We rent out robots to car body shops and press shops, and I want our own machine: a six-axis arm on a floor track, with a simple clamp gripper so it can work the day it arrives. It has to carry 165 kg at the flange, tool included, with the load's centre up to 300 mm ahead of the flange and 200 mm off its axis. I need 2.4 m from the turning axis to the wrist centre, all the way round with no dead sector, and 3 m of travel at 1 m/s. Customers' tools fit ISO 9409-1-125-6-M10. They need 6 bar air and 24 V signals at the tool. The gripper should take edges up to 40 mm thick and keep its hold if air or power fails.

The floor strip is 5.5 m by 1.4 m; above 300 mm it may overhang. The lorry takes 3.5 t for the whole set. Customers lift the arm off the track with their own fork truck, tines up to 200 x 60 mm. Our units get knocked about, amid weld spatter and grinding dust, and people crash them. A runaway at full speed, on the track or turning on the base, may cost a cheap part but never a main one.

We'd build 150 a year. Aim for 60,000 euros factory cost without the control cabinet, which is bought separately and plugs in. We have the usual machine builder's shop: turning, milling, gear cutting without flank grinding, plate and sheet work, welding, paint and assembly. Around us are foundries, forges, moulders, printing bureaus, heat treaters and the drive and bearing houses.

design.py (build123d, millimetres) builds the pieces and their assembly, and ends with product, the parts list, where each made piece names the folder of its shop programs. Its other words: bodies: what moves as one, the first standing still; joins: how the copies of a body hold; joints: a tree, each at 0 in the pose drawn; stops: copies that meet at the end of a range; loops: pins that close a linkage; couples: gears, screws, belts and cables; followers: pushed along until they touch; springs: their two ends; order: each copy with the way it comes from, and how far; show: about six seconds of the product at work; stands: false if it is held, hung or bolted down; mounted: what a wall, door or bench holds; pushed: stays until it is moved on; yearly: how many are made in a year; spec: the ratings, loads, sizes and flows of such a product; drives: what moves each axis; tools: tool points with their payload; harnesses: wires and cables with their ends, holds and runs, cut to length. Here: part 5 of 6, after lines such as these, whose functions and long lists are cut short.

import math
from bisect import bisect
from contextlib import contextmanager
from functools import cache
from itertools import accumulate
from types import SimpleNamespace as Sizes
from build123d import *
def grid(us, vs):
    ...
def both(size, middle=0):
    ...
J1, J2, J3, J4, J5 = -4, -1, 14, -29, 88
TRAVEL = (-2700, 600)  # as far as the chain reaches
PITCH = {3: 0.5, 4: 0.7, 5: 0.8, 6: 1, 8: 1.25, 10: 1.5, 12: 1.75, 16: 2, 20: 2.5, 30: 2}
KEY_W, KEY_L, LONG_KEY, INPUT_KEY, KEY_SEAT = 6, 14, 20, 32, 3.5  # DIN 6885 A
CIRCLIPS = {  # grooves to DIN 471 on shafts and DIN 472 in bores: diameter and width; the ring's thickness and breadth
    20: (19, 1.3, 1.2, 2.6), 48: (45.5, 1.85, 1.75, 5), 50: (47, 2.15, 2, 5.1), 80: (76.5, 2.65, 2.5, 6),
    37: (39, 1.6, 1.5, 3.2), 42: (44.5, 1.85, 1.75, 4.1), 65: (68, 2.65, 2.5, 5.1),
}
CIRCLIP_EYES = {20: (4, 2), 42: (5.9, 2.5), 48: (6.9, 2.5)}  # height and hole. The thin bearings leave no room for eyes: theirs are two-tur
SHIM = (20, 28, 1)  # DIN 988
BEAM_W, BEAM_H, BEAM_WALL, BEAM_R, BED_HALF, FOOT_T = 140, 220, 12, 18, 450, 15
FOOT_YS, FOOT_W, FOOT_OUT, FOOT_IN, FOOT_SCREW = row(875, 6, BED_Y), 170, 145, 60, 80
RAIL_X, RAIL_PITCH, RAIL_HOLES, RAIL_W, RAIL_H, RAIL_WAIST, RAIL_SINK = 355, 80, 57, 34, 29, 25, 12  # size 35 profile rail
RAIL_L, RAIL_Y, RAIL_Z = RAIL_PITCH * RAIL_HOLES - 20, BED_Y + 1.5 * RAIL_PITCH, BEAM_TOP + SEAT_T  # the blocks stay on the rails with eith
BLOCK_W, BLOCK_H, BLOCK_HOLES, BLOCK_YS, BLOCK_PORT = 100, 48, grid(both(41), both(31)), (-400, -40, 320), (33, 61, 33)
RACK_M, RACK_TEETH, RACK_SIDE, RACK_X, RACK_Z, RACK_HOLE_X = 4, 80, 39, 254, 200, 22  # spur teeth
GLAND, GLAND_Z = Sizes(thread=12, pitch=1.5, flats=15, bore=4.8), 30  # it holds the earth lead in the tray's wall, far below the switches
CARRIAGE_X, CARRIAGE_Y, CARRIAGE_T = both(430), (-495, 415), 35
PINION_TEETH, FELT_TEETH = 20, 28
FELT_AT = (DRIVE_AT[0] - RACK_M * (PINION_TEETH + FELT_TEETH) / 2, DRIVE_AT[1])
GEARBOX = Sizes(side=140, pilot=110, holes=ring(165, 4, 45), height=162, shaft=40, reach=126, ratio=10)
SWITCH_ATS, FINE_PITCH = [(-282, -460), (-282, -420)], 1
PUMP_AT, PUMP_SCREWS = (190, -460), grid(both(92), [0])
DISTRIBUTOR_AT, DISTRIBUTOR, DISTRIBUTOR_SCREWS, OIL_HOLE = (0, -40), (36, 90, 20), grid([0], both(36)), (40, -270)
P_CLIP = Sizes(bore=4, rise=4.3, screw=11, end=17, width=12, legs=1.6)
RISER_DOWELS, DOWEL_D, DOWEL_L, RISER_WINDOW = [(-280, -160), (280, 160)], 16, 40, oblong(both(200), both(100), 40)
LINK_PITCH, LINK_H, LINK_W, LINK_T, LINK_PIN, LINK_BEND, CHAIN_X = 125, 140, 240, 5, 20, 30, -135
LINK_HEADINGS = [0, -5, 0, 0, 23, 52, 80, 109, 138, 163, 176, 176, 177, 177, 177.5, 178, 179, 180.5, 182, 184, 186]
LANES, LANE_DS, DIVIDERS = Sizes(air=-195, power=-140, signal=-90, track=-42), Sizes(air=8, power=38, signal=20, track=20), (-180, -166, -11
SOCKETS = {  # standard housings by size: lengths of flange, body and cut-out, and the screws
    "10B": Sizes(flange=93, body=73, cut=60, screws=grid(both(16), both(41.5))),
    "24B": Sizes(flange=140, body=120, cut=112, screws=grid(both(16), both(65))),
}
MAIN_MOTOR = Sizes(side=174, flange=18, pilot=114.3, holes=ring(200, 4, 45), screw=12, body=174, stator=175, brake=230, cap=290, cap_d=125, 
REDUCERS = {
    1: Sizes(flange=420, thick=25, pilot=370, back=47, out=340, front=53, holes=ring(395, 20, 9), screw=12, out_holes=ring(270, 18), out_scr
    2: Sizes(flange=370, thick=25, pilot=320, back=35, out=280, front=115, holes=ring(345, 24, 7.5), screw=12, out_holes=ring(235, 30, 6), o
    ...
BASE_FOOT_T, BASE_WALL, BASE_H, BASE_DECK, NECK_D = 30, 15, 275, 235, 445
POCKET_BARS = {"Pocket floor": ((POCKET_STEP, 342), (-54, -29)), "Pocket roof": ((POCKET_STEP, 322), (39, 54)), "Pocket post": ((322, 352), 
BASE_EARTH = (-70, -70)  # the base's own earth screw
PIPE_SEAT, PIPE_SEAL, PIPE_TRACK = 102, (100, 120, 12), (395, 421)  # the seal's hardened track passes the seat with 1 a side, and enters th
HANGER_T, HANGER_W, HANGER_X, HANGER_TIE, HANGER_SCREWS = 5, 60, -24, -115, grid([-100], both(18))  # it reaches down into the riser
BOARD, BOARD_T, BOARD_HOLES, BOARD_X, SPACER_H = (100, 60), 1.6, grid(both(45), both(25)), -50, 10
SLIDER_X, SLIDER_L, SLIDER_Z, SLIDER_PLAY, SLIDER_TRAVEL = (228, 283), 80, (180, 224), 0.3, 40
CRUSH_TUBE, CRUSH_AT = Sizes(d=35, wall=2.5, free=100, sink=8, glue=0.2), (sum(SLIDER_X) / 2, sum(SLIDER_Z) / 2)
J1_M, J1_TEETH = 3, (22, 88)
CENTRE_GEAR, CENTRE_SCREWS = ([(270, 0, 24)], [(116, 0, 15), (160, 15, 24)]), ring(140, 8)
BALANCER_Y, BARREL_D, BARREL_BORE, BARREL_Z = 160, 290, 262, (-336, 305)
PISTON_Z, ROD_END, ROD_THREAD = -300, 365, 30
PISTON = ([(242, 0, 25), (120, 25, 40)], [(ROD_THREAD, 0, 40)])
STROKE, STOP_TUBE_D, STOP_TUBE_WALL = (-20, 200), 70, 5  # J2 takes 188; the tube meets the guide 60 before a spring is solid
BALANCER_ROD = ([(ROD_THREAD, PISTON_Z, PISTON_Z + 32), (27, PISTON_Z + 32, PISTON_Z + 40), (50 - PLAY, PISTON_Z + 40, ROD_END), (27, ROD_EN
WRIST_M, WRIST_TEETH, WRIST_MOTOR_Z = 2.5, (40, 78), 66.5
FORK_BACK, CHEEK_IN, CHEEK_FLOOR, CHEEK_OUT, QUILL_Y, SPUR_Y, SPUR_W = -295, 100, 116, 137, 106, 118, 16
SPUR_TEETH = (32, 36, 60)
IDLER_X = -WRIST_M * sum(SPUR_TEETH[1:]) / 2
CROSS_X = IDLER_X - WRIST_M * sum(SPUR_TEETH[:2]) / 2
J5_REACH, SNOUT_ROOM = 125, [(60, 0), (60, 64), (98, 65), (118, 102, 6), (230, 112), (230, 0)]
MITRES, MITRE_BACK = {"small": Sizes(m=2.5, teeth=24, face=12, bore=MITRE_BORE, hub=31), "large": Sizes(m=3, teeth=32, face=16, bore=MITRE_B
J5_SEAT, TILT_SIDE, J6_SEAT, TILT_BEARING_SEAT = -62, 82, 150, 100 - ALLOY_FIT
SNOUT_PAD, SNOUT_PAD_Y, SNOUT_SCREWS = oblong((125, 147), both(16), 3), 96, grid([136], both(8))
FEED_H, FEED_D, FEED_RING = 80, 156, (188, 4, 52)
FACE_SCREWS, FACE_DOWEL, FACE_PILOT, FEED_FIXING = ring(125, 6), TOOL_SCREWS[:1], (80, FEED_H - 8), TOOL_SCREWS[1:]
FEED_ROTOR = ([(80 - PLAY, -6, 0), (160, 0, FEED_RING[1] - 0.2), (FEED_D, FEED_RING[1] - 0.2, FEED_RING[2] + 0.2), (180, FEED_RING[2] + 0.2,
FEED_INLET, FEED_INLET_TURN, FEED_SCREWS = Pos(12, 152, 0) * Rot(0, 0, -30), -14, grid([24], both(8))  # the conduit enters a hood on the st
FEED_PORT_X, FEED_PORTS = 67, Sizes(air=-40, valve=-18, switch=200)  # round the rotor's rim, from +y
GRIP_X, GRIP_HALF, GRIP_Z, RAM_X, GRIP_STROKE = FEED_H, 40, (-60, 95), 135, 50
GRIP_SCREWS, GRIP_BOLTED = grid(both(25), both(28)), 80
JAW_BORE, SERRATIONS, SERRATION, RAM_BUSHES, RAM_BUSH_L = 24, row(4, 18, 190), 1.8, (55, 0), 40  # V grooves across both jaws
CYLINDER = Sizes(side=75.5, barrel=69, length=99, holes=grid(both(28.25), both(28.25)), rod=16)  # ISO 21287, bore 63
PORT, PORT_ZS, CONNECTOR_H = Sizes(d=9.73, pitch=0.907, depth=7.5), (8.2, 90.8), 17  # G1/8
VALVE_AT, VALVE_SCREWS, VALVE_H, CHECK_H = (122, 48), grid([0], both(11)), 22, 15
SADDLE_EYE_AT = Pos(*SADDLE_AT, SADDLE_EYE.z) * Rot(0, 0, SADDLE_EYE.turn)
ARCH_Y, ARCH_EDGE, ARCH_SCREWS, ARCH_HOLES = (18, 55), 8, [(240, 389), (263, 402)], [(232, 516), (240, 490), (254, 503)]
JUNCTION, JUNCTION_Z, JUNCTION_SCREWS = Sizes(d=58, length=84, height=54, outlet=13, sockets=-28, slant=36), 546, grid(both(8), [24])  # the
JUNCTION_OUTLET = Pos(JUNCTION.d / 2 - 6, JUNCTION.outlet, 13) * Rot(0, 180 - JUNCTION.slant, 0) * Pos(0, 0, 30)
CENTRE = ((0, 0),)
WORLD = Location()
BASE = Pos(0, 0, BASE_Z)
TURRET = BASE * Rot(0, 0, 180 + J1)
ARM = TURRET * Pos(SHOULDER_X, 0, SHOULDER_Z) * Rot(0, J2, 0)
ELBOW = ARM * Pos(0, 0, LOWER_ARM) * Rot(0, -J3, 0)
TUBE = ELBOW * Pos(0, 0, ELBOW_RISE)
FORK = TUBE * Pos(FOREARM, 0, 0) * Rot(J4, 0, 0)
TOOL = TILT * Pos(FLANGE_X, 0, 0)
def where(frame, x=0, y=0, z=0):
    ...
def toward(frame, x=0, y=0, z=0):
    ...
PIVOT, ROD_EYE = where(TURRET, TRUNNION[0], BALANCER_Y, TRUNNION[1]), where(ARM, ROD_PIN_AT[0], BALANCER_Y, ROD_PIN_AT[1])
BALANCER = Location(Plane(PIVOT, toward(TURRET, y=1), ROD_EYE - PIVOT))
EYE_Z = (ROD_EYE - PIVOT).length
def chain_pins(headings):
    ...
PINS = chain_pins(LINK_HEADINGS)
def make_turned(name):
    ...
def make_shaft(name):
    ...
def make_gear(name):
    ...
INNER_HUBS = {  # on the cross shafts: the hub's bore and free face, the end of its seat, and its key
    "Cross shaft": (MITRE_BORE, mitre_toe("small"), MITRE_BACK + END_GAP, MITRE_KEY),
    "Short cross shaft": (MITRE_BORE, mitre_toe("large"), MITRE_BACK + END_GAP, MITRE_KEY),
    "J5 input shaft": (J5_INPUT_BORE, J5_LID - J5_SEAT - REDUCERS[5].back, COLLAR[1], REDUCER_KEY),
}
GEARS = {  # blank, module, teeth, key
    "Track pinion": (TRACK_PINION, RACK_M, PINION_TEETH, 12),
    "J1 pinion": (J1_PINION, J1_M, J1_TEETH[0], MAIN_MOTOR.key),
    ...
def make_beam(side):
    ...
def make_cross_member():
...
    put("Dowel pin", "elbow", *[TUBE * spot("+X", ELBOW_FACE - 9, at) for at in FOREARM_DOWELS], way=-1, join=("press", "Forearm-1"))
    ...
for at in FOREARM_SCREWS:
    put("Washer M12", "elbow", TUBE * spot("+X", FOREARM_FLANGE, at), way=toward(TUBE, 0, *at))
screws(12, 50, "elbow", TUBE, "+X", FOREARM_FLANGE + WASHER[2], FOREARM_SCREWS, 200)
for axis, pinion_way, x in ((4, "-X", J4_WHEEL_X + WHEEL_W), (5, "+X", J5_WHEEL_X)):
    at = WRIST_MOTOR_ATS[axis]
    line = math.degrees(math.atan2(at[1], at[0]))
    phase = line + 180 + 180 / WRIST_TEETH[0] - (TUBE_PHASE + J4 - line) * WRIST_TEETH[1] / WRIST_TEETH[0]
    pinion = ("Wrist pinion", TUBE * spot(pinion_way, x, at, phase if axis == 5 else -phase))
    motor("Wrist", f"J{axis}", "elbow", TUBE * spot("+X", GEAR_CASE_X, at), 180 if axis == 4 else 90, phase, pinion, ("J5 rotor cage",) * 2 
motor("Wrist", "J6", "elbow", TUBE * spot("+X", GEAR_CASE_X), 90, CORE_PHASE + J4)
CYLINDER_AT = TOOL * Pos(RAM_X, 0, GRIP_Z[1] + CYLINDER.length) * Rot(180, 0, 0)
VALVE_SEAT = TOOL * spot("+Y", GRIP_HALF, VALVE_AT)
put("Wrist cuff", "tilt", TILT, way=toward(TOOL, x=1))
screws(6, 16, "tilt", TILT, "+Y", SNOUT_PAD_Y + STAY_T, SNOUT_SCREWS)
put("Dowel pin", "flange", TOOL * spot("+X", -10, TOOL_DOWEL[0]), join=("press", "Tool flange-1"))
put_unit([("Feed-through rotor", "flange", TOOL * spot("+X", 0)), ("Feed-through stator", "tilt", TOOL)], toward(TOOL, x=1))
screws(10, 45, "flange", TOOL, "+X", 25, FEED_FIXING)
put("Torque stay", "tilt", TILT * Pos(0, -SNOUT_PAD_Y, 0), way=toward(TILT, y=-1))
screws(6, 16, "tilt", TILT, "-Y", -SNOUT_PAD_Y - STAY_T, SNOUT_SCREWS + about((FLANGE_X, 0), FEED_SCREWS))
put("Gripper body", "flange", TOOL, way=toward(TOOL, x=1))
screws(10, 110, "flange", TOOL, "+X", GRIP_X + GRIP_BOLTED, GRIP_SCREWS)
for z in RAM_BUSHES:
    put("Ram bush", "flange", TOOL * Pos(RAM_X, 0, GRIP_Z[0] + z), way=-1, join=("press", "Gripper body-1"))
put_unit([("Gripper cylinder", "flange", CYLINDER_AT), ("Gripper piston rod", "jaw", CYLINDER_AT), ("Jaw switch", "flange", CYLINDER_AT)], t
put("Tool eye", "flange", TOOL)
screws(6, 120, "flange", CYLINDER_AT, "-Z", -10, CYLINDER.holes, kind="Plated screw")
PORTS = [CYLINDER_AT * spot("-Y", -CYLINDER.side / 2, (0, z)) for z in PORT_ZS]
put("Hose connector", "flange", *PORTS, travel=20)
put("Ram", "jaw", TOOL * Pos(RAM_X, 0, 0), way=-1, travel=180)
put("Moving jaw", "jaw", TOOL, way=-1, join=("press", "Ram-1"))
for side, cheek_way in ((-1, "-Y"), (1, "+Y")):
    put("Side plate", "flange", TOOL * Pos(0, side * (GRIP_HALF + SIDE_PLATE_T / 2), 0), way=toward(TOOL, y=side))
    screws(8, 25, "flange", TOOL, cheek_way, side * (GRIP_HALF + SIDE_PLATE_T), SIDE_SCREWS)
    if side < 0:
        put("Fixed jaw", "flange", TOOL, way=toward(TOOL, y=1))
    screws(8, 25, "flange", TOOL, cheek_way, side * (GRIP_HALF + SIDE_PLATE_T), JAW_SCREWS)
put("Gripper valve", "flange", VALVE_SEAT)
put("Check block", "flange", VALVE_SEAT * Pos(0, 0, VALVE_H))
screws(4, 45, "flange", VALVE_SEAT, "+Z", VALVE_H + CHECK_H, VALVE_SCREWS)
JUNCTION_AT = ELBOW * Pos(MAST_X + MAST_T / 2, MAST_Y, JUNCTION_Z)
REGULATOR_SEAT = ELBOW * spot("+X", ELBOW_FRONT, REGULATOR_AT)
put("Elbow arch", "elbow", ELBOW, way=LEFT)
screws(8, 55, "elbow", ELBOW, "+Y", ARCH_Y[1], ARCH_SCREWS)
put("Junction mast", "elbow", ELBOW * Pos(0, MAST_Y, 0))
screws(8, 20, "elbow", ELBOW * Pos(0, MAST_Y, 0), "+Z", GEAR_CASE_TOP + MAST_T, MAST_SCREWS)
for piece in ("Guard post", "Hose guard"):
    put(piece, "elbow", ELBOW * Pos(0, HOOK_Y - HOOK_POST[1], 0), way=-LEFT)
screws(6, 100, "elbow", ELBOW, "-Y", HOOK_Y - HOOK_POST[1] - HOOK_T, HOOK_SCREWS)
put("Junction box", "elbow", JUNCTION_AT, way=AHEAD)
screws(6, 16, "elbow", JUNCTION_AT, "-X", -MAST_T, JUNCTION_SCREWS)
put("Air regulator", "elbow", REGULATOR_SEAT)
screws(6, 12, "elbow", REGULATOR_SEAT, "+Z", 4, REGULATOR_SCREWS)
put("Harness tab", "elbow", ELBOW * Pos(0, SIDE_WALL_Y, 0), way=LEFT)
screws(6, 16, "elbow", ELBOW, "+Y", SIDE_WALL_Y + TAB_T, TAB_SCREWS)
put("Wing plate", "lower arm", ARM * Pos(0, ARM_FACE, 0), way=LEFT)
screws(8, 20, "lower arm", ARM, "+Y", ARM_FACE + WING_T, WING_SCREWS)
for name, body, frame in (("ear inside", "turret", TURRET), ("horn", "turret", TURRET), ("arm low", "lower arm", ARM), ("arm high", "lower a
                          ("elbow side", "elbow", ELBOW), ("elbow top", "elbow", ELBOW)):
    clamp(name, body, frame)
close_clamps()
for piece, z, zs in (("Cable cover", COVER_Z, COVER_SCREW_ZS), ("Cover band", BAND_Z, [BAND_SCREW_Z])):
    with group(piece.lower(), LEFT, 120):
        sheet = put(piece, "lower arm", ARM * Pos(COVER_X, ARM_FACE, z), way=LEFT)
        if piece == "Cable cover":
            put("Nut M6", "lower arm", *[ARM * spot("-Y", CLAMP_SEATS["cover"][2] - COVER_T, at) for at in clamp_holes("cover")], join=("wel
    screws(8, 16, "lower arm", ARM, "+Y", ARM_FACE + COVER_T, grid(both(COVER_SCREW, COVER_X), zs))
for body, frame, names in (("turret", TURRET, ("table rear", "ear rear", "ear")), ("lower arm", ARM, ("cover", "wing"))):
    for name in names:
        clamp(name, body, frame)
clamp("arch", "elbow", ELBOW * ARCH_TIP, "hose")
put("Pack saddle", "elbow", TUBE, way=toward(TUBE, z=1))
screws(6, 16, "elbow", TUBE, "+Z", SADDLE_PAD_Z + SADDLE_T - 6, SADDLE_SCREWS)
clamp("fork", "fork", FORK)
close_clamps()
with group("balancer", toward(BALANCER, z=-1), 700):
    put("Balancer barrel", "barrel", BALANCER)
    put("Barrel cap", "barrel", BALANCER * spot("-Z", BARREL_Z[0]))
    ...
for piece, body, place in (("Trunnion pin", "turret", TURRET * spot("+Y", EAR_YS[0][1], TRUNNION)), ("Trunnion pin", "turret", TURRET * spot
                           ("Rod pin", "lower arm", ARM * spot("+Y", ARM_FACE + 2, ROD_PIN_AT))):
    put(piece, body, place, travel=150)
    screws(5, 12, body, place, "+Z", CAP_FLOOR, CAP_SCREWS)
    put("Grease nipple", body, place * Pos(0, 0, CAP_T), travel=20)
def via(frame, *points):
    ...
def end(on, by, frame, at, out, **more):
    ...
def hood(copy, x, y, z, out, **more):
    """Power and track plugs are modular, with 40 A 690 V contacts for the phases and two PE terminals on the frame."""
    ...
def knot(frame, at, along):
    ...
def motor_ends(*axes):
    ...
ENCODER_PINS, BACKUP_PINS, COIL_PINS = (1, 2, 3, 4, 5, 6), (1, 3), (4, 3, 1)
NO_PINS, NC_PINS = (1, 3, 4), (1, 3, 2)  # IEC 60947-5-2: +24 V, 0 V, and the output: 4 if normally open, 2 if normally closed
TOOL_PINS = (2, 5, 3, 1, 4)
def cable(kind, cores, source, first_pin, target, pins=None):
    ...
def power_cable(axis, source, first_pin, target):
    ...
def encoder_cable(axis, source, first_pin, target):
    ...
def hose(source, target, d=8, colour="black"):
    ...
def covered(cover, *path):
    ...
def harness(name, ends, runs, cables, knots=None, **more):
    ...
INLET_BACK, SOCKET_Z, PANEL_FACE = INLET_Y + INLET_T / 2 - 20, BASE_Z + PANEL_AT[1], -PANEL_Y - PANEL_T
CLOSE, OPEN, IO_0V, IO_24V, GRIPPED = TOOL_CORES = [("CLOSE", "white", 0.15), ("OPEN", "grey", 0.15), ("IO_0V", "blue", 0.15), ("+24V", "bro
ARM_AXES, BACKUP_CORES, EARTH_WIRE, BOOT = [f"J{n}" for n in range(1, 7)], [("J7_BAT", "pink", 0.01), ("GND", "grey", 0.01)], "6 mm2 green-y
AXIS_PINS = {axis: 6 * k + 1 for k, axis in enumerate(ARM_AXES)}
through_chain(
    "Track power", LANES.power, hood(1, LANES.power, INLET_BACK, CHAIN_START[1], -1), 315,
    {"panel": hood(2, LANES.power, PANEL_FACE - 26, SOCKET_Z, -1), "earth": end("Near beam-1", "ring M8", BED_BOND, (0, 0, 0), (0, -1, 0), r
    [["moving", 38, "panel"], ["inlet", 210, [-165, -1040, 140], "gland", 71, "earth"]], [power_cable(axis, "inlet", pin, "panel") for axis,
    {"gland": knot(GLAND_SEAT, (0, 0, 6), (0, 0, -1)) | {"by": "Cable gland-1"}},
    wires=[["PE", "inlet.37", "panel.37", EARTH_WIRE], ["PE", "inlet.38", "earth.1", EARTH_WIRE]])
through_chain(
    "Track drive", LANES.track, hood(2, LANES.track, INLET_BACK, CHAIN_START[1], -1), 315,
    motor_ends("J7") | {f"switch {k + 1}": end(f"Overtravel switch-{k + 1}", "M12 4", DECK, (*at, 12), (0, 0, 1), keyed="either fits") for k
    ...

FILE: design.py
harness("Rack oil", {"pump": end("Oil pump-1", "fitting", DECK * Pos(*PUMP_AT), (-82, 0, 90), (-1, 0, 0)), "pinion": end("Felt pinion axle-1", "fitting", DECK, (*FELT_AT, 0), (0, 0, 1), after="Felt pinion axle-1")},
        [["pump", 190, "pinion"]], [hose("pump", "pinion", 6)])
harness("Block oil", {"pump": end("Oil pump-1", "fitting", DECK * Pos(*PUMP_AT), (-82, 0, 50), (-1, 0, 0)),
                      "distributor": end("Oil distributor-1", "fitting", DISTRIBUTOR_SEAT, (0, DISTRIBUTOR[1] / 2, 10), (0, 1, 0), after="Oil distributor-1")},
        [["pump", 495, *via(DECK, (55, -430, 50), (40, -310, 42), (*OIL_HOLE, 0), (*OIL_HOLE, -CARRIAGE_T), (30, -225, -52)), "distributor"]], [hose("pump", "distributor", 6)])
for k, (x, y) in enumerate(grid(both(RAIL_X), BLOCK_YS[::-1])):
    side, lane, free = math.copysign(1, x), k % 3 - 1, (295, 163, 250)[k % 3]
    harness(f"Block oil {k + 1}", {"distributor": end("Oil distributor-1", "fitting", DISTRIBUTOR_SEAT, (side * DISTRIBUTOR[0] / 2, 16 * lane, 10), (side, 0, 0), after="Oil distributor-1"),
                                   "block": end(f"Guide block-{k + 1}", "fitting", Pos(x, y, RAIL_Z), (-side * BLOCK_PORT[0], *BLOCK_PORT[1:]), (-side, 0, 0), after=f"Guide block-{k + 1}")},
            [["distributor", free, "clip", free, *[[x - side * 105, y + 123, RAIL_Z + BLOCK_PORT[2]]] * (lane > 0), "block"]], [hose("distributor", "block", 4)],
            {"clip": knot(DECK * OIL_CLIP_SEATS[k], (0, 0, P_CLIP.rise), (0, 1, 0)) | {"by": f"P-clip-{k + 1}", "after": f"P-clip-{k + 1}"}})

# J1's half turn each way falls on 0.6 m along its axis and 1.05 m of free length; the cables lie loose there, and are torsion grade for 360 degrees a metre.
harness(
    "Arm",
    motor_ends(*ARM_AXES) | {
        "power": hood(2, LANES.power, PANEL_FACE + 20, SOCKET_Z, 1, after="Union nut-2"), "signal": hood(3, LANES.signal, PANEL_FACE + 20, SOCKET_Z, 1, after="Union nut-2"),
        "air": end("Air union-2", "fitting", WORLD, (LANES.air, PANEL_FACE + 22, SOCKET_Z), (0, 1, 0), after="Union nut-2"), "battery": {"board": "Battery board-1", "ref": "J2", "after": "Battery box-1"},
        "earth": end("Base-1", "ring M8", BASE, (*BASE_EARTH, BASE_DECK), (-1, 0, 0), row=[0, 0, -1], after=BASE_BOND_SCREW),
        "backup": end("Backup socket-1", "lead", BACKUP_SEAT, (0, 0, -14), (0, 0, -1), row=[1, 0, 0], pitch=3),
        "box": end("Junction box-1", "M12 5", JUNCTION_AT, (38, JUNCTION.sockets, 0), (0, 0, -1)), "regulator": end("Air regulator-1", "fitting", REGULATOR_SEAT, (-24, 0, 19), (-1, 0, 0))},
    [covered("ties", "power", 620, *via(BASE, (-155, -85, 70), (-175, -55, -30), (-172, -52, -150), (-88, -27, -215), (-12, -4, -165)), "base"),
     covered("ties", "signal", 615, *via(BASE, (-70, -90, 80), (0, -72, 0), (95, -60, -90), (100, -45, -170), (45, -20, -200)), "base"),
     ["air", 710, *via(BASE, (-195, -110, 125), (-180, 10, 80), (-140, 55, -30), (-115, 55, -150), (-55, 35, -195)), "base"],
     covered("tape", "battery", 435, *via(BASE, (-150, 130, 140), (-110, 50, 165), (-100, -70, 150)), "signal"), ["battery", 650, *via(BASE, (-110, 140, 110), (60, 80, 140), (60, -90, 154)), "backup"],
     ["power", 200, *via(BASE, (-140, -110, 165), (-125, -75, 215)), "earth"],
     covered("grey sleeve", "base", 1345, *via(TURRET, (0, -20, 330), (-10, -30, 560), (-90, -60, 740), (-120, -60, 830)), "horn"),
     ["horn", 720, *via(TURRET, (90, -170, 860), (50, -430, 750)), "J1 power"], ["horn", 475, *via(TURRET, (70, -150, 850), (30, -330, 790)), "J1 encoder"],
     ["horn", 450, *via(TURRET, (150, -130, 915), (270, -190, 945)), "J2 power"], ["horn", 500, *via(TURRET, (150, -160, 890), (290, -300, 860)), "J2 encoder"],
     covered("sleeve", "base", 1050, *via(TURRET, (15, 5, 330), (10, 15, 440), (-5, 75, 500), (-20, 170, 495), (0, 255, 487)), "ear inside"),
     covered(BOOT, "ear inside", 705, *via(TURRET, (200, 287, 495), (300, 287, 580), (330, 285, 740)), "arm low"),
     covered(BOOT, "arm low", 573, "arm high"),
     covered("dark grey conduit 36", "arm high", 765, *via(ARM, (-50, 285, 930), (-150, 250, 1020), (-165, 190, 1160), (-95, 130, 1300)), "elbow side"),
     covered("sleeve", "elbow side", 148, "elbow top", 153, "motors"),
     ["motors", 145, "J6 power"], ["motors", 245, "J6 encoder"], ["motors", 280, *via(ELBOW, (45, -70, 520)), "J5 power"], ["motors", 300, "J5 encoder"],
     ["motors", 670, *via(ELBOW, (0, -100, 450), (10, -280, 330), (30, -345, 220)), "J4 power"], ["motors", 620, *via(ELBOW, (-10, -100, 440), (-30, -270, 300)), "J4 encoder"],
     ["motors", 800, *via(ELBOW, (-90, -50, 420), (-215, -100, 230), (-272, -160, 70)), "J3 power"], ["motors", 795, *via(ELBOW, (-90, -60, 410), (-180, -170, 200)), "J3 encoder"],
     covered("sleeve", "base", 1050, *via(TURRET, (-20, 15, 330), (-50, 35, 468), (-140, 70, 460)), "table rear"),
     covered("conduit 20", "table rear", 395, *via(TURRET, (-330, 260, 445), (-280, 360, 450)), "ear rear"), covered("conduit 20", "ear rear", 235, "ear"),
     covered(BOOT, "ear", 835, *via(ARM, (-150, 375, -175), (-30, 355, -160), (45, 345, -50), (38, 350, 150)), "cover"),
     covered("conduit 23", "cover", 495, *via(ARM, (-30, 345, 560), (-90, 305, 700)), "wing"),
     covered("dark grey conduit 23", "wing", 1000, *via(ARM, (-190, 290, 1030), (-215, 240, 1200), (-120, 130, 1450)), "arch"),
     covered("sleeve", "arch", 235, *via(ELBOW, (165, 0, 610), (200, -10, 590), (240, 0, 520)), "neck"), covered("sleeve", "neck", 122, *via(ELBOW, (275, -40, 405)), "branch"),
     ["branch", 195, *via(ELBOW, (355, -120, 420)), "box"], ["branch", 468, *via(ELBOW, (300, -140, 320), (298, -145, 90)), "regulator"]],
    [*[c for axis, pin in AXIS_PINS.items() for c in (power_cable(axis, "power", pin, f"{axis} power"), encoder_cable(axis, "signal", pin, f"{axis} encoder"))],
     cable("0.5 robot cable", TOOL_CORES, "signal", 37, "box", TOOL_PINS), hose("air", "regulator")],
    {"neck": knot(ELBOW, (258, ARCH_Y[0] - 8, 460), (0.2, 0, -1)) | {"tie": "Elbow arch-1"}, "branch": knot(ELBOW, (290, -72, 400), (0.3, -1, -0.3)),
     "motors": knot(ELBOW, (105, 60, 470), (-1, -1, 0)), "base": knot(BASE, (0, 0, HANGER_TIE), (0, 0, 1)) | {"tie": "Cable hanger-1", "after": "Cable hanger-1"}},
    wires=[["PE", "power.37", "earth.1", EARTH_WIRE],
           *[[net, f"battery.{2 * k + n + 1}", f"signal.{AXIS_PINS[axis] + n}" if axis in AXIS_PINS else f"backup.{BACKUP_PINS[n]}", f"AWG24 {colour}", 0.01]
             for k, axis in enumerate(sorted(DRIVES)) for n, (net, colour) in enumerate(((f"{axis}_BAT", "red"), ("GND", "black")))]])
harness("Battery", {"cells": end("Battery box-1", "lead", BATTERY_AT, (-37.5, 0, -55), (-1, 0, 0), row=[0, 0, 1], pitch=4), "board": {"board": "Battery board-1", "ref": "J1"}}, [["cells", 60, "board"]], [],
        wires=[["+6V", "cells.1", "board.1", "AWG24 red", 0.06], ["GND", "cells.2", "board.2", "AWG24 black", 0.06]], after="Battery box-1")
harness("Regulated air", {"box": end("Junction box-1", "fitting", JUNCTION_AT, (16, JUNCTION.sockets - 3, 0), (0, 0, -1)), "regulator": end("Air regulator-1", "fitting", REGULATOR_SEAT, (-24, 0, 37), (-1, 0, 0))},
        [["box", 575, *via(ELBOW, (340, -180, 400), (315, -165, 250), (318, -140, 80)), "regulator"]], [hose("box", "regulator")])
# The dress pack crosses one joint at a time. J4 winds it round the forearm, and draws what it needs from the hanging loop; J5 bends it beside the fork; J6 turns inside the feed-through.
PACK_LOOP = via(TUBE, (420, -140, 190), (455, -155, 20), (505, -160, -85), (580, -160, -120), (640, -150, -50), (630, -130, 40))
PACK_FOREARM = via(TUBE * SADDLE_EYE_AT, (-95, -15, -25), (-50, 0, -6), (0, 0, 0), (50, 0, -6)) + via(TUBE, (750, 85, 85), (830, 120, 35), (910, 145, 0), (1010, 165, -45))
PACK_WRIST = via(FORK, (-80, 188, 40), (0, 190, 35), (25, 190, -40), (-25, 185, -130))
harness(
    "Dress pack",
    {"box": end("Junction box-1", "mould", JUNCTION_AT * JUNCTION_OUTLET, (0, 0, 0), (0, 0, 1), fitted_in_place=True),
     "stator": end("Feed-through stator-1", "mould", TOOL * Rot(FEED_INLET_TURN, 0, 0) * FEED_INLET, (0, 0, 0), (-1, 0, 0))},
    [covered("conduit 23", "box", 1570, *PACK_LOOP, *PACK_FOREARM, "fork"), covered("spiral", "fork", 430, *PACK_WRIST, "stator")],
    [cable("0.5 robot cable", TOOL_CORES, "box", 1, "stator"), hose("box", "stator")])


def rotor_port(angle, by, **more):
    return end("Feed-through rotor-1", by, TOOL * Rot(angle, 0, 0), (FEED_PORT_X, FEED_ROTOR[0][-1][0] / 2, 0), (0, 1, 0), **more)


harness("Gripper air", {"rotor": rotor_port(FEED_PORTS.air, "fitting"), "valve": end("Gripper valve-1", "fitting", VALVE_SEAT, (0, 36, VALVE_H - 1), (0, 0, 1))},
        [["rotor", 165, "valve"]], [hose("rotor", "valve", 6, "white")])
harness("Gripper valve", {"rotor": rotor_port(FEED_PORTS.valve, "mould"), "valve": end("Gripper valve-1", "M8 3", VALVE_SEAT, (0, -36, VALVE_H - 1), (0, 0, 1), keyed="cut to length")},
        [["rotor", 165, "valve"]], [cable("0.25 robot cable", [CLOSE, IO_0V, OPEN], "rotor", 1, "valve", COIL_PINS)])
harness("Jaw switch", {"rotor": rotor_port(FEED_PORTS.switch, "mould"), "switch": end("Jaw switch-1", "M8 3", CYLINDER_AT, (CYLINDER.side / 2 + 5, 6, 60), (0, 1, 0), keyed="cut to length")},
        [["rotor", 265, "switch"]], [cable("0.25 robot cable", [IO_24V, IO_0V, GRIPPED], "rotor", 1, "switch", NO_PINS)])
for k, (name, v, length) in enumerate((("Jaw close", 6, 190), ("Jaw open", -8, 85))):
    harness(name, {"valve": end("Check block-1", "fitting", VALVE_SEAT, (8, v, VALVE_H + CHECK_H), (0, 0, 1)), "port": end(f"Hose connector-{k + 1}", "fitting", PORTS[k], (0, 0, CONNECTOR_H), (0, 0, 1))},
            [["valve", length, "port"]], [hose("valve", "port", 6, "white")])


# ======== Bill of materials
YELLOW, GREY, GREEN, DARK, BLACK = "#e6c81e paint", "#9aa7b1 paint", "#93b53c paint", "#38383d paint", "#18181b paint"
S235, S355, DC01, C45, CRMO, GEAR_STEEL = "mild steel S235", "structural steel S355", "steel DC01", "steel C45", "alloy steel 42CrMo4", "case-hardening steel 16MnCr5"
MADE = {
    (S355, GREY): ["Near beam", "Far beam", "Cross member", "Riser column", "Boom", "Lifting lug", "End plate", "Post end plate"],
    (S235, GREY): ["Foot plate", "Gusset", "Lug pad", "Earth boss", "Buffer post", "Rail seat", "Rack ledge", "Switch dog", "Riser foot", "Riser top", "Boom tab", "Chain stand"],
    (DC01, GREY): ["Rail guard", "Chain tray"],
    (DC01, "zinc steel"): ["Inlet plate"],  # unpainted, so the power socket's housing earths it
    (S235, GREEN): ["Carriage plate"],
    ("cast iron", DARK): ["Base"],
    (DC01, DARK): ["Connector panel", "Battery panel", "Gear cover"],
    (S235, DARK): ["Cable hanger"],
    (S235, BLACK): ["Junction mast", "Side plate", "Pinion washer", "Striker", "Jack bar", "Cheek plate", "Heel pad", "Pocket lid", "Torque stay"],
    (S355, BLACK): ["Piston", "Stop tube", "Pocket bracket", *POCKET_BARS],
    ("ductile iron", YELLOW): ["Turret", "Lower arm", "Balancer barrel"],
    ("aluminium A356", YELLOW): ["Elbow housing", "Forearm", "Wrist fork", "Fork cover", "Elbow arch"],  # T6
    ("aluminium A356", BLACK): ["Tilt body"],
    ("aluminium A356", "#4c4547 paint"): ["Gripper body"],
    ("aluminium 6061-T6", "aluminium"): ["Tool eye"],
    (DC01, YELLOW): ["Cable cover", "Cover band", "Elbow hatch", "Barrel cap", "Wrist cap"],
    (S235, YELLOW): ["Wing plate", "Harness tab", "Hose guard"],
    ("aluminium 6061-T6", YELLOW): ["Large clamp half", "Lined clamp half", "Wing clamp half", "Guard post"],
    ("aluminium 6061-T6", BLACK): ["Small clamp half", "Hose clamp half"],
    (C45, YELLOW): ["Balancer head", "Rod eye"],
    (C45, "blackened steel"): ["Cable pipe", "Rod guide", "Quill", "Tool flange", "Coupling", "J5 hub", "Mitre spacer", "Bearing retainer", "Shaft washer"],
    (S235, "blackened steel"): ["Crush tube"],
    ("acetal (POM)", "black plastic"): ["Cable skid"],
    ("PA12", "black plastic"): ["Pipe liner", "Wrist sleeve", "Wrist cuff", "Pack saddle"],
    (CRMO, "blackened steel"): ["Rod pin", "Trunnion pin", "Idler pin", "J4 tube", "J5 tube", "J6 shaft", *INNER_HUBS, "Fixed jaw", "Moving jaw", "Stop post", "Stop slider", "Slider keeper"],
    (CRMO, "chrome"): ["Balancer rod", "Ram"],
    (GEAR_STEEL, "ground steel"): [name for name in GEARS if name != "Track pinion"],  # cut from tempered stock, finish-hobbed to quality 6 and nitrided: no quench distorts the teeth
    ("spring steel", "blackened steel"): ["Outer spring", "Inner spring"],
    ("FR4", "green plastic"): ["Battery board"],
}


def threads(d, ats, a, b, male=False, pitch=None):
    return [{"male": male, "d": d, "pitch": pitch or PITCH[d], "from": [*at, a], "to": [*at, b]} for at in ats]


def bought(name, finish, material="steel", grams=None, tapped=None):
    return {"bought": name, "finish": finish, "material": material, **({"grams": round(grams)} if grams else {}), **({"threads": tapped} if tapped else {})}


PIECES = {name: {"folder": name.lower().replace(" ", "_"), "material": material, "finish": finish} for (material, finish), names in MADE.items() for name in names}
PIECES["Balancer rod"]["threads"] = [t for d, a, b in BALANCER_ROD[0][::4] for t in threads(d, CENTRE, a, b, True)]
PIECES["Foot plate"]["threads"] = threads(20, [(FOOT_SCREW, 0)], FOOT_T, 0)
PIECES["Carriage plate"]["threads"] = threads(12, SWITCH_ATS + [FELT_AT], 0, -CARRIAGE_T, pitch=FINE_PITCH)
PIECES["Piston"]["threads"] = threads(ROD_THREAD, CENTRE, *PISTON[1][0][1:])
PIECES["Rod eye"]["threads"] = threads(ROD_THREAD, CENTRE, ROD_END - EYE_Z, ROD_END - EYE_Z + 40)

PIECES |= {f"{kind} M{d}x{length}": {"bought": f"ISO4762 M{d}x{length}", "finish": "blackened steel" if kind == "Screw" else "zinc steel"} for kind, d, length in sorted(SCREWS)}
PIECES |= {f"Nut M{d}": {"bought": f"ISO4032 M{d}", "finish": "blackened steel"} for d in (4, 6, 8, 20)}
PIECES |= {f"O-ring {d:.0f}": bought(f"O-ring {d - 4.8:.0f} x 3 NBR", "black rubber", "rubber NBR") for d in [u.pilot for u in (*MOTORS.values(), *REDUCERS.values())]}
PIECES |= {f"Bearing {name} {part}": bought("deep-groove ball bearing {} C3, {} x {} x {}".format(name if name == "6004" else name + "-2RS", *size), "ground steel", "bearing steel") for name, size in BEARINGS.items() for part in ("outer", "inner", "cage")}
for size, rating, kg in (("Main", "5.5 kW 18.2 A, 30 N m to 1750 rpm", 27), ("Wrist", "2.5 kW 7.3 A, 12 N m to 2000 rpm", 12)):
    for part, finish, share in (("stator", BLACK, 0.56), ("rotor", "steel", 0.25), ("brake", BLACK, 0.14), ("encoder", "#8f1a1f plastic", 0.03), ("bearing", "ground steel", 0.01)):
        PIECES[f"{size} motor {part}"] = bought(f"AC servo motor 400 V {rating}, top speed 4000 rpm, with 24 V brake and absolute encoder", finish, grams=1000 * kg * share)
for axis, r in REDUCERS.items():
    tapped = {"output": axis != 4 and threads(r.out_screw, r.out_holes, r.front, r.front - 2 * r.out_screw), "input": axis == 1 and threads(8, CENTRE_SCREWS, -r.back - 3, 15 - r.back)}
    for part in ("case", "output", "input", "bearing"):
        PIECES[f"J{axis} reducer {part}"] = bought(f"cycloidal reducer {r.flange} mm, {r.ratio}:1, with main bearings and lip seal", "blackened steel", grams=1000 * r.kg * (part == "output"), tapped=tapped.get(part))
FEED_NAME = "rotary feed-through for a robot flange ISO 9409-1-125, with the same pattern on its tool face: slip ring of 6 ways, 60 V 1 A, and rotary union for air to 10 bar, 1200 N m tilting"
RACK_NAME = "rack and pinion set, module 4, hardened and ground, quality 6"
RAIL_NAME = f"profile rail and carriage 35, long flanged, {RAIL_L} long, 60.2 kN"
CHAIN_NAME, GEARBOX_NAME, CYLINDER_NAME = "steel energy chain, pitch 125, R 250", "planetary gearbox 140, 10:1", "compact air cylinder 63 x 50, inside thread M10, with magnetic switch"
PIECES |= {
    "Guide rail": bought(RAIL_NAME, "blackened steel", "bearing steel", 6.3 * RAIL_L),
    "Guide block": bought(RAIL_NAME, "ground steel", "bearing steel", 2060, threads(10, BLOCK_HOLES, BLOCK_H, BLOCK_H - 18)),
    "Rack": bought(RACK_NAME, "blackened steel"),
    "Track pinion": bought(RACK_NAME, "ground steel"),
    "Buffer": bought("cellular polyurethane buffer 125 x 125 M12, 1.8 kJ", "black rubber", "rubber", 1300, threads(12, CENTRE, 0, -18, True)),
    "Chain link": bought(CHAIN_NAME, "#85868c paint", grams=3600),
    "Fixed chain anchor": bought(CHAIN_NAME, "#85868c paint"),
    "Moving chain anchor": bought(CHAIN_NAME, "#85868c paint"),
    "Gearbox case": bought(GEARBOX_NAME, BLACK, grams=9000, tapped=threads(MAIN_MOTOR.screw, MAIN_MOTOR.holes, GEARBOX.height, GEARBOX.height - 26) + threads(10, GEARBOX.holes, 0, 18)),
    "Gearbox output": bought(GEARBOX_NAME, "steel", grams=5000, tapped=threads(16, CENTRE, 1 - GEARBOX.reach, 37 - GEARBOX.reach)),
    "Gearbox input": bought(GEARBOX_NAME, "steel", grams=2000),
    "Felt pinion": bought("felt lubricating pinion, module 4, on its axle", "felt", "felt"),
    "Felt pinion axle": bought("felt lubricating pinion, module 4, on its axle", "zinc steel", tapped=threads(12, CENTRE, -CARRIAGE_T, 0, True, FINE_PITCH)),
    "Oil pump": bought("lubrication pump 24 V 20 W with 1 l tank and level switch", "black plastic", "PA6", 2200),
    "Oil tank": bought("lubrication pump 24 V 20 W with 1 l tank and level switch", "#a5a2a3 plastic", "PP", 1100),
    "Overtravel switch": bought("inductive proximity switch M12 x 1, long barrel, 4 mm, normally closed, 24 V", "stainless steel", grams=70, tapped=threads(12, CENTRE, 0, -108, True, FINE_PITCH)),
    **{f"Heavy-duty socket {size}": bought(f"heavy-duty bulkhead connector, size {size}", "aluminium", "aluminium", grams) for size, grams in zip(SOCKETS, (220, 380))},
    "Backup socket": bought("M8 panel socket, 3 poles, with leads", "brass", "brass", tapped=threads(8, CENTRE, 0, -14, True, 0.5)),
    "Socket nut": bought("lock nut M8 x 0.5", "brass", "brass", tapped=threads(8, CENTRE, 0, 3, False, 0.5)),
    "Oil distributor": bought("progressive oil distributor, 6 outlets", "zinc steel", grams=420),
    "P-clip": bought("cushioned steel tube clip for a 4 mm line", "zinc steel", grams=4),
    "Elbow bumper": bought("polyurethane bumper 22 x 8 with M6 stud", "black rubber", "rubber", tapped=threads(6, CENTRE, 0, -10, True)),
    "Tube seal": bought("rotary shaft seal 80 x 100 x 10, type A, fkm", "black rubber", "rubber"),
    "Rod wiper": bought("rod wiper 50 x 60 x 7, metal-cased", "black rubber", "rubber"),
    "Washer M12": {"bought": "ISO7089 M12", "finish": "blackened steel"},
    "Lock washer": bought("toothed lock washer for an M8 earth lug", "zinc steel"),
    "Rack dowel": {"bought": "ISO2338 8x50"},
    "Riser dowel": {"bought": f"ISO2338 {DOWEL_D}x{DOWEL_L}"},
    **{f"Circlip {d}": bought(f"circlip DIN {471 + (floor > d)} {d} x {thick}" if d in CIRCLIP_EYES else f"spiral circlip without eyes, two turns, {d} x {thick}, for a {'bore' if floor > d else 'shaft'}",
                              "blackened steel", "spring steel") | {"flexible": d > 20} for d, (floor, _, thick, _) in CIRCLIPS.items()},
    "Shim ring": bought("shim ring DIN 988 {} x {} x {}".format(*SHIM), "steel"),
    "Cable gland": bought("cable gland M12 x 1.5, for 3 to 6.5 mm", "grey plastic", "PA6", tapped=threads(GLAND.thread, CENTRE, 0, -8, True, GLAND.pitch)),
    "Gland nut": bought("lock nut M12 x 1.5", "grey plastic", "PA6", tapped=threads(GLAND.thread, CENTRE, 0, 5, False, GLAND.pitch)),
    "Clamp liner half": bought("half of a split, bell-mouthed EPDM clamp insert 30 x 38", "black rubber", "rubber EPDM"),
    "Air union": bought("bulkhead push-in union 8 mm", "brass", "brass", tapped=threads(17, CENTRE, 0, -22, True, 1)),
    "Union nut": bought("lock nut M17 x 1", "brass", "brass", tapped=threads(17, CENTRE, 0, 5, False, 1)),
    "Battery box": bought("panel battery box with 4 D cells, 6 V", "black plastic", "ABS", 700),
    "Board spacer": bought("hexagon standoff M3 x 10, male-female", "brass", "brass", tapped=threads(3, CENTRE, 0, -6, True) + threads(3, CENTRE, SPACER_H, SPACER_H - 7)),
    "Pipe seal": bought("rotary shaft seal 100 x 120 x 12, type A, nbr", "black rubber", "rubber"),
    "Grease nipple": bought("grease nipple A M8", "blackened steel", tapped=threads(8, CENTRE, 0, -6, True)),
    "Grease plug": {"bought": "ISO4026 M8x8", "finish": "blackened steel"},
    "Core plug": bought("ribbed polyethylene blanking plug for a hole of 50 to 54", "black plastic", "HDPE"),
    "Stop pad": bought("steel-backed polyurethane stop pad", "black plastic", "PA6"),
    **{f"Parallel key {length}": bought(f"parallel key DIN 6885 A 6 x 6 x {length}", "steel") for length in (KEY_L, LONG_KEY, INPUT_KEY)},
    "Dowel pin": {"bought": "ISO2338 10x20"},
    "Trunnion bush": bought("flanged wrapped bush 40 x 44 x 20 with grease pockets", "bronze", "bronze"),
    "Eye bush": bought("flanged wrapped bush 40 x 44 x 20 with grease pockets", "bronze", "bronze"),
    "Guide bush": bought("wrapped bush 50 x 55 x 40, PTFE-lined", "bronze", "bronze"),
    "Ram bush": bought(f"wrapped bush 30 x 34 x {RAM_BUSH_L}, PTFE-lined", "bronze", "bronze"),
    **{f"{name.capitalize()} mitre gear": bought(f"hardened mitre gear, module {g.m}, {g.teeth} teeth, bore {g.bore}", "ground steel") for name, g in MITRES.items()},
    "Gripper cylinder": bought(CYLINDER_NAME, "aluminium", "aluminium", 950, [{"male": False, "d": PORT.d, "pitch": PORT.pitch, "from": [0, -CYLINDER.side / 2, z], "to": [0, PORT.depth - CYLINDER.side / 2, z]} for z in PORT_ZS]),
    "Hose connector": bought("hose connector G1/8 for 6 mm tube", "brass", "brass", tapped=threads(PORT.d, CENTRE, 0, -6, True, PORT.pitch)),
    "Gripper piston rod": bought(CYLINDER_NAME, "stainless steel", "stainless steel", 137, threads(10, CENTRE, CYLINDER.length + 8, CYLINDER.length - 8)),
    "Jaw switch": bought(CYLINDER_NAME, "black plastic", "PA6", 10),
    "Gripper valve": bought("solenoid valve 5/3 G1/8 24 V 3 W, two coils on one M8 socket, vented middle", "aluminium", "aluminium", 240),
    "Check block": bought("double pilot-operated check block for the valve, G1/8", "aluminium", "aluminium", 90),
    "Air regulator": bought("filter regulator G1/4 with gauge", "aluminium", "aluminium", 420),
    "Junction box": bought("dress pack junction box, M12 and air, with brass inserts", "black plastic", "PA6", 260,
                           [{"male": False, "d": 6, "pitch": PITCH[6], "from": [0, *at], "to": [12, *at]} for at in JUNCTION_SCREWS]),
    "Feed-through rotor": bought(FEED_NAME, BLACK, "aluminium", 4200, threads(10, GRIP_SCREWS, FACE_PILOT[1], FEED_H - 33) + threads(10, FACE_SCREWS, FEED_H, FEED_H - 23)),
    "Feed-through stator": bought(FEED_NAME, BLACK, "aluminium", 1700, [{"male": False, "d": 6, "pitch": PITCH[6], "from": [x, -SNOUT_PAD_Y, z], "to": [x, 12 - SNOUT_PAD_Y, z]} for x, z in FEED_SCREWS]),
}

# ======== Joints and gearing
JOINTS, COUPLES = [], []


def joint(name, on, moves, at, axis, span=None, kind="hinge", **more):
    JOINTS.append({"name": name, "type": kind, "on": on, "moves": moves, "at": list(at), "axis": list(axis), **({"range": list(span)} if span else {}), **more})


def geared(body, on, at, axis, drive, ratio, own, other, **more):
    joint(body, on, body, at, axis)
    COUPLES.append({"follows": body, "drive": drive, "ratio": ratio, "between": [own, other], **more})


def reduced(axis, body, on, place, direction, sign, other):
    geared(body, on, place.position, direction, f"J{axis}", sign * REDUCERS[axis].ratio, f"J{axis} reducer input-1", f"J{axis} reducer {other}-1", unit=True)


ACROSS, OUT = toward(FORK, y=1), toward(TOOL, x=1)
joint("J7", "bed", "carriage", (RAIL_X, 0, RAIL_Z + RAIL_H), (0, 1, 0), TRAVEL, "slide")
joint("J1", "carriage", "turret", J1_AT.position, UP, both(180, -J1))
joint("J2", "turret", "lower arm", J2_AT.position, LEFT, (-60 - J2, 76 - J2))
joint("J3", "lower arm", "elbow", J3_AT.position, -LEFT, (-76 - J3, 150 - J3))
joint("J4", "elbow", "fork", J4_SEAT_AT.position, AHEAD, both(360, -J4))
joint("J5", "fork", "tilt", J5_AT.position, ACROSS, both(J5_REACH, -J5))
joint("J6", "tilt", "flange", J6_AT.position, OUT, both(360))
joint("grip", "flange", "jaw", where(TOOL, RAM_X), toward(TOOL, z=-1), (0, GRIP_STROKE), "slide")
joint("stop slider", "carriage", "stop slider", where(BASE, CRUSH_AT[0], 0, CRUSH_AT[1]), (0, 1, 0), both(SLIDER_TRAVEL), "slide")
joint("balancer swing", "turret", "barrel", PIVOT, LEFT)
joint("balancer stroke", "barrel", "balancer rod", where(BALANCER, z=BARREL_Z[1]), toward(BALANCER, z=1), STROKE, "slide")

geared("track pinion", "carriage", GEARBOX_AT.position, UP, "J7", -math.degrees(2 / (RACK_M * PINION_TEETH)), "Track pinion-1", "Rack-4", unit=True)
geared("J7 rotor", "carriage", where(GEARBOX_AT, z=GEARBOX.height), UP, "track pinion", GEARBOX.ratio, "Gearbox input-1", "Gearbox output-1", unit=True)
geared("felt pinion", "carriage", (*FELT_AT, RACK_Z + 18), UP, "track pinion", -PINION_TEETH / FELT_TEETH, "Felt pinion-1", "Track pinion-1")
reduced(1, "centre gear", "turret", J1_AT, UP, -1, "output")
geared("J1 rotor", "turret", DRIVES["J1"].frame.position, UP, "centre gear", -J1_TEETH[1] / J1_TEETH[0], "J1 pinion-1", "Centre gear-1")
reduced(2, "J2 rotor", "turret", J2_AT, LEFT, 1, "output")
reduced(3, "J3 rotor", "elbow", J3_AT, LEFT, 1, "output")
MOTOR_STAGE, WHEEL_STAGE, PINION_STAGE = -WRIST_TEETH[1] / WRIST_TEETH[0], -SPUR_TEETH[2] / SPUR_TEETH[1], -SPUR_TEETH[1] / SPUR_TEETH[0]
reduced(4, "J4 tube", "elbow", J4_SEAT_AT, AHEAD, 1, "output")
geared("J4 rotor", "elbow", DRIVES["J4"].frame.position, AHEAD, "J4 tube", MOTOR_STAGE, "Wrist pinion-1", "J4 wheel-1")
reduced(5, "J5 input", "fork", J5_AT, ACROSS, -1, "case")
geared("J5 idler", "fork", where(FORK, IDLER_X, -SPUR_Y), ACROSS, "J5 input", WHEEL_STAGE, "Idler-1", "Spur wheel-1")
geared("J5 cross shaft", "fork", where(FORK, CROSS_X, -QUILL_Y), ACROSS, "J5 idler", PINION_STAGE, "Spur pinion-1", "Idler-1")
geared("J5 tube", "fork", where(FORK, FORK_BACK), AHEAD, "J5 cross shaft", -1, "Tube mitre gear-1", "Large mitre gear-1")
reduced(6, "J6 input", "tilt", J6_AT, OUT, 1, "output")
geared("J6 transfer shaft", "tilt", where(FORK, 0, TILT_SIDE), ACROSS, "J6 input", -1, "Small mitre gear-4", "Small mitre gear-2")
# The wrist axes are coupled: a shaft that passes a joint turns with that joint as well as with its own.
for body, on, at, axis, passed, own, ratio, pair in (
    ("J5 rotor", "elbow", DRIVES["J5"].frame.position, AHEAD, "J4", "J5 tube", MOTOR_STAGE, ("Wrist pinion-2", "J5 wheel-1")),
    ("J6 idler", "fork", where(FORK, IDLER_X, SPUR_Y), ACROSS, "J5", "J6 transfer shaft", WHEEL_STAGE, ("Idler-2", "Spur wheel-2")),
    ("J6 cross shaft", "fork", where(FORK, CROSS_X, QUILL_Y), ACROSS, "J6 idler cage", "J6 idler", PINION_STAGE, ("Spur pinion-2", "Idler-2")),
    ("J6 shaft", "fork", where(FORK, FORK_BACK), AHEAD, "J6 cross shaft cage", "J6 cross shaft", 1, ("Small mitre gear-1", "Small mitre gear-3")),
):
    geared(f"{body} cage", on, at, axis, passed, ratio, *pair)
    geared(body, f"{body} cage", at, axis, own, ratio, *pair)

BENDS = [b - a for a, b in zip([0] + LINK_HEADINGS, LINK_HEADINGS)]
for k, (pin, bend) in enumerate(zip(PINS, BENDS)):
    joint(f"chain {k + 1}", f"link {k}" if k else "bed", f"link {k + 1}", (CHAIN_X, *pin), (-1, 0, 0), (min(-5, -5 - bend), LINK_BEND + 5 - bend), limp=True)  # the links' stops allow 0 to 30 and some play


def rolled(links):
    last = len(LINK_HEADINGS) - 1
    headings = [0] * (last + 1)
    for k in range(last + 1):
        place = max(k - links, min(k, 2))
        low = int(place)
        headings[k] = LINK_HEADINGS[low] + (LINK_HEADINGS[min(low + 1, last)] - LINK_HEADINGS[low]) * (place - low)
    upper = [min(max(k - links - 9, 0), 1) for k in range(last + 1)]
    for _ in range(8):  # the upper run tilts until it meets the carriage
        excess = math.degrees((chain_pins(headings)[-1][1] - PINS[-1][1]) / (LINK_PITCH * sum(upper)))
        headings = [a + excess * share for a, share in zip(headings, upper)]
    moves = {f"chain {k + 1}": b - a - BENDS[k] for k, (a, b) in enumerate(zip([0] + headings, headings)) if k not in (9, 17, last)}
    return {"J7": chain_pins(headings)[-1][0] - PINS[-1][0], **moves}


def carry(start, end, links, steps=14):
    shares = [(k + 1) / steps for k in range(steps)]
    return [{"move": rolled(links[0] + (links[1] - links[0]) * s) | {j: start[j] + (end[j] - start[j]) * s for j in end}, "seconds": 0.12, "steady": True} for s in shares]


HOME = dict.fromkeys(("J1", "J2", "J3", "J4", "J5", "J6"), 0)
PICK = {"J1": -25, "J2": 42, "J3": -8, "J4": -J4, "J5": -33, "J6": 90}
LIFT = {"J1": -10, "J2": 10, "J3": -5, "J4": -J4, "J5": -10, "J6": 60}
OFFER = {"J1": 45, "J2": 15, "J3": -10, "J4": 90, "J5": -55, "J6": -120}
SHOW = [
    {"move": PICK, "seconds": 1.2}, {"move": {"grip": GRIP_STROKE}, "seconds": 0.3}, {"move": LIFT, "seconds": 0.7},
    *carry(LIFT, OFFER, (0, 6)),
    {"move": {"J2": 32, "J3": 5}, "seconds": 0.5}, {"move": {"grip": 0}, "seconds": 0.3}, {"move": OFFER, "seconds": 0.5},
    *carry(OFFER, HOME, (6, 0)),
]

# joint: rated and peak torque or force at the joint, and its speed; 30 and 12 N m motors through the ratios above, less a fifth to a half.
# The amplifiers hold J7 to 3 kN and 1 m/s, and J1 to 1.2 rad/s, so that buffers and stop can take a runaway.
# Rated torque holds without end to 1750 rpm, 50 degrees a second on J2; faster moves last a second, and draw on the peak current.
# At full reach arm, gripper and payload put 9600 N m on J2, and the balancer takes 5300. The motor's most is 4600, near 35 degrees; with the load 0.35 m off the flange it is 4500, or 5200 if the gripper comes on top of the payload.
RATINGS = {"J7": (3000, 3000, 1000), "J1": (4400, 9000, 68), "J2": (5000, 11000, 110), "J3": (4800, 9000, 110), "J4": (1400, 2800, 150), "J5": (1300, 2600, 150), "J6": (700, 1400, 220)}
PASSED = {"J5": {"with": "J4"}, "J6": {"with": "J5"}}  # J6's motor turns with J4 as well as J5

if __name__ == "__main__":
    assembly = Compound(children=[
        *[place * make_beam(-1) for place in PLACES["Near beam"]],  # Near beam
        *[place * make_cross_member() for place in PLACES["Cross member"]],  # Cross member
        *[place * make_beam(1) for place in PLACES["Far beam"]],  # Far beam
        *[place * make_post_end_plate() for place in PLACES["Post end plate"]],  # Post end plate
        *[place * make_end_plate() for place in PLACES["End plate"]],  # End plate
        *[place * make_foot_plate() for place in PLACES["Foot plate"]],  # Foot plate
        *[place * make_gusset() for place in PLACES["Gusset"]],  # Gusset
        *[place * make_lug_pad() for place in PLACES["Lug pad"]],  # Lug pad
        *[place * make_turned("Lifting lug") for place in PLACES["Lifting lug"]],  # Lifting lug
        *[place * make_rail_seat() for place in PLACES["Rail seat"]],  # Rail seat
        *[place * make_earth_boss() for place in PLACES["Earth boss"]],  # Earth boss
        *[place * make_rack_ledge() for place in PLACES["Rack ledge"]],  # Rack ledge
        *[place * make_switch_dog() for place in PLACES["Switch dog"]],  # Switch dog
        *[place * make_nut(20, 30, 18) for place in PLACES["Nut M20"]],  # Nut M20
        *[place * make_chain_tray() for place in PLACES["Chain tray"]],  # Chain tray
        *[place * make_cable_gland() for place in PLACES["Cable gland"]],  # Cable gland
        *[place * make_nut(GLAND.thread, 17, 5) for place in PLACES["Gland nut"]],  # Gland nut
        *[place * make_rack() for place in PLACES["Rack"]],  # Rack
        *[place * make_rail() for place in PLACES["Guide rail"]],  # Guide rail
        *[place * make_guide_block() for place in PLACES["Guide block"]],  # Guide block
        *[place * make_buffer_post() for place in PLACES["Buffer post"]],  # Buffer post
        *[place * make_buffer() for place in PLACES["Buffer"]],  # Buffer
        *[place * make_inlet_plate() for place in PLACES["Inlet plate"]],  # Inlet plate
        *[place * make_nut(4, 7, 3.2) for place in PLACES["Nut M4"]],  # Nut M4
        *[place * make_air_union() for place in PLACES["Air union"]],  # Air union
        *[place * make_nut(17, 22, 5) for place in PLACES["Union nut"]],  # Union nut
        *[place * make_chain_link("fixed") for place in PLACES["Fixed chain anchor"]],  # Fixed chain anchor
        *[place * make_nut(8, 13, 6.8) for place in PLACES["Nut M8"]],  # Nut M8
        *[place * make_carriage_plate() for place in PLACES["Carriage plate"]],  # Carriage plate
        *[place * make_felt_pinion("axle") for place in PLACES["Felt pinion axle"]],  # Felt pinion axle
        *[place * make_felt_pinion("wheel") for place in PLACES["Felt pinion"]],  # Felt pinion
        *[place * make_gearbox("case") for place in PLACES["Gearbox case"]],  # Gearbox case
        *[place * make_gearbox("output") for place in PLACES["Gearbox output"]],  # Gearbox output
        *[place * make_gearbox("input") for place in PLACES["Gearbox input"]],  # Gearbox input
        *[place * make_gear("Track pinion") for place in PLACES["Track pinion"]],  # Track pinion
        *[place * make_pinion_washer() for place in PLACES["Pinion washer"]],  # Pinion washer

        *[place * make_rail_guard() for place in PLACES["Rail guard"]],  # Rail guard
        *[place * make_motor("Main", "stator") for place in PLACES["Main motor stator"]],  # Main motor stator
        *[place * make_motor("Main", "rotor") for place in PLACES["Main motor rotor"]],  # Main motor rotor
        *[place * make_motor("Main", "brake") for place in PLACES["Main motor brake"]],  # Main motor brake
        *[place * make_motor("Main", "encoder") for place in PLACES["Main motor encoder"]],  # Main motor encoder
        *[place * make_motor("Main", "bearing") for place in PLACES["Main motor bearing"]],  # Main motor bearing
        *[place * make_o_ring(MAIN_MOTOR.pilot) for place in PLACES["O-ring 114"]],  # O-ring 114
        *[place * make_proximity_switch() for place in PLACES["Overtravel switch"]],  # Overtravel switch
        *[place * make_oil_pump("pump") for place in PLACES["Oil pump"]],  # Oil pump
        *[place * make_oil_pump("tank") for place in PLACES["Oil tank"]],  # Oil tank
        *[place * make_riser_foot() for place in PLACES["Riser foot"]],  # Riser foot
        *[place * make_riser_column() for place in PLACES["Riser column"]],  # Riser column
        *[place * make_boom() for place in PLACES["Boom"]],  # Boom
        *[place * make_boom_tab() for place in PLACES["Boom tab"]],  # Boom tab
        *[place * make_riser_top() for place in PLACES["Riser top"]],  # Riser top
        *[place * make_clamp_half("small") for place in PLACES["Small clamp half"]],  # Small clamp half
        *[place * make_chain_stand() for place in PLACES["Chain stand"]],  # Chain stand
        *[place * make_chain_link() for place in PLACES["Chain link"]],  # Chain link
        *[place * make_chain_link("moving") for place in PLACES["Moving chain anchor"]],  # Moving chain anchor
        *[place * make_turret() for place in PLACES["Turret"]],  # Turret
        *[place * make_lip_seal(*PIPE_SEAL) for place in PLACES["Pipe seal"]],  # Pipe seal
        *[place * make_reducer(1, "case") for place in PLACES["J1 reducer case"]],  # J1 reducer case
        *[place * make_reducer(1, "output") for place in PLACES["J1 reducer output"]],  # J1 reducer output
        *[place * make_reducer(1, "input") for place in PLACES["J1 reducer input"]],  # J1 reducer input
        *[place * make_reducer(1, "bearing") for place in PLACES["J1 reducer bearing"]],  # J1 reducer bearing
        *[place * make_o_ring(REDUCERS[1].pilot) for place in PLACES["O-ring 370"]],  # O-ring 370
        *[place * make_gear("Centre gear") for place in PLACES["Centre gear"]],  # Centre gear
        *[place * make_base() for place in PLACES["Base"]],  # Base
        *[place * make_turned("Cable pipe") for place in PLACES["Cable pipe"]],  # Cable pipe
        *[place * make_cable_hanger() for place in PLACES["Cable hanger"]],  # Cable hanger
        *[place * make_connector_panel() for place in PLACES["Connector panel"]],  # Connector panel
        *[place * make_grease_nipple() for place in PLACES["Grease nipple"]],  # Grease nipple
        *[place * make_grease_plug() for place in PLACES["Grease plug"]],  # Grease plug
        *[place * make_gear("J1 pinion") for place in PLACES["J1 pinion"]],  # J1 pinion
        *[place * make_pocket_bracket() for place in PLACES["Pocket bracket"]],  # Pocket bracket
        *[place * make_pocket_bar("Pocket floor") for place in PLACES["Pocket floor"]],  # Pocket floor
        *[place * make_pocket_bar("Pocket roof") for place in PLACES["Pocket roof"]],  # Pocket roof
        *[place * make_pocket_bar("Pocket post") for place in PLACES["Pocket post"]],  # Pocket post
        *[place * make_heel_pad() for place in PLACES["Heel pad"]],  # Heel pad
        *[place * make_pocket_lid() for place in PLACES["Pocket lid"]],  # Pocket lid
        *[place * make_battery_panel() for place in PLACES["Battery panel"]],  # Battery panel
        *[place * make_spacer() for place in PLACES["Board spacer"]],  # Board spacer
        *[place * make_battery_board() for place in PLACES["Battery board"]],  # Battery board
        *[place * make_battery_box() for place in PLACES["Battery box"]],  # Battery box
        *[place * make_reducer(2, "case") for place in PLACES["J2 reducer case"]],  # J2 reducer case
        *[place * make_reducer(2, "output") for place in PLACES["J2 reducer output"]],  # J2 reducer output
        *[place * make_reducer(2, "input") for place in PLACES["J2 reducer input"]],  # J2 reducer input
        *[place * make_reducer(2, "bearing") for place in PLACES["J2 reducer bearing"]],  # J2 reducer bearing
        *[place * make_o_ring(REDUCERS[2].pilot) for place in PLACES["O-ring 320"]],  # O-ring 320
        *[place * make_stop_pad() for place in PLACES["Stop pad"]],  # Stop pad
        *[place * make_core_plug() for place in PLACES["Core plug"]],  # Core plug
        *[place * make_lower_arm() for place in PLACES["Lower arm"]],  # Lower arm
        *[place * make_elbow_housing() for place in PLACES["Elbow housing"]],  # Elbow housing
        *[place * make_reducer(3, "case") for place in PLACES["J3 reducer case"]],  # J3 reducer case
        *[place * make_reducer(3, "output") for place in PLACES["J3 reducer output"]],  # J3 reducer output
        *[place * make_reducer(3, "input") for place in PLACES["J3 reducer input"]],  # J3 reducer input
        *[place * make_reducer(3, "bearing") for place in PLACES["J3 reducer bearing"]],  # J3 reducer bearing
        *[place * make_o_ring(REDUCERS[3].pilot) for place in PLACES["O-ring 262"]],  # O-ring 262
        *[place * make_elbow_hatch() for place in PLACES["Elbow hatch"]],  # Elbow hatch
        *[place * make_forearm() for place in PLACES["Forearm"]],  # Forearm
        *[place * make_shaft("J4 tube") for place in PLACES["J4 tube"]],  # J4 tube
        *[place * make_bearing("6816", "outer") for place in PLACES["Bearing 6816 outer"]],  # Bearing 6816 outer
        *[place * make_bearing("6816", "inner") for place in PLACES["Bearing 6816 inner"]],  # Bearing 6816 inner
        *[place * make_bearing("6816", "cage") for place in PLACES["Bearing 6816 cage"]],  # Bearing 6816 cage
        *[place * make_key(KEY_L) for place in PLACES["Parallel key 14"]],  # Parallel key 14
        *[place * make_gear("J4 wheel") for place in PLACES["J4 wheel"]],  # J4 wheel
        *[place * make_reducer(4, "case") for place in PLACES["J4 reducer case"]],  # J4 reducer case
        *[place * make_reducer(4, "output") for place in PLACES["J4 reducer output"]],  # J4 reducer output
        *[place * make_reducer(4, "input") for place in PLACES["J4 reducer input"]],  # J4 reducer input
        *[place * make_reducer(4, "bearing") for place in PLACES["J4 reducer bearing"]],  # J4 reducer bearing
        *[place * make_o_ring(REDUCERS[4].pilot) for place in PLACES["O-ring 180"]],  # O-ring 180
        *[place * make_shaft("J5 tube") for place in PLACES["J5 tube"]],  # J5 tube
        *[place * make_bearing("6810", "outer") for place in PLACES["Bearing 6810 outer"]],  # Bearing 6810 outer
        *[place * make_bearing("6810", "inner") for place in PLACES["Bearing 6810 inner"]],  # Bearing 6810 inner
        *[place * make_bearing("6810", "cage") for place in PLACES["Bearing 6810 cage"]],  # Bearing 6810 cage
        *[place * make_bearing("6805", "outer") for place in PLACES["Bearing 6805 outer"]],  # Bearing 6805 outer
        *[place * make_bearing("6805", "inner") for place in PLACES["Bearing 6805 inner"]],  # Bearing 6805 inner
        *[place * make_bearing("6805", "cage") for place in PLACES["Bearing 6805 cage"]],  # Bearing 6805 cage
        *[place * make_mitre("tube") for place in PLACES["Tube mitre gear"]],  # Tube mitre gear
        *[place * make_shaft("J6 shaft") for place in PLACES["J6 shaft"]],  # J6 shaft
        *[place * make_coupling() for place in PLACES["Coupling"]],  # Coupling
        *[place * make_mitre("small") for place in PLACES["Small mitre gear"]],  # Small mitre gear
        *[place * make_wrist_fork() for place in PLACES["Wrist fork"]],  # Wrist fork
        *[place * make_tilt_body() for place in PLACES["Tilt body"]],  # Tilt body
        *[place * make_reducer(5, "case") for place in PLACES["J5 reducer case"]],  # J5 reducer case
        *[place * make_reducer(5, "output") for place in PLACES["J5 reducer output"]],  # J5 reducer output
        *[place * make_reducer(5, "input") for place in PLACES["J5 reducer input"]],  # J5 reducer input
        *[place * make_reducer(5, "bearing") for place in PLACES["J5 reducer bearing"]],  # J5 reducer bearing
        *[place * make_o_ring(REDUCERS[5].pilot) for place in PLACES["O-ring 160"]],  # O-ring 160
        *[place * make_bearing("6914", "outer") for place in PLACES["Bearing 6914 outer"]],  # Bearing 6914 outer
        *[place * make_bearing("6914", "inner") for place in PLACES["Bearing 6914 inner"]],  # Bearing 6914 inner
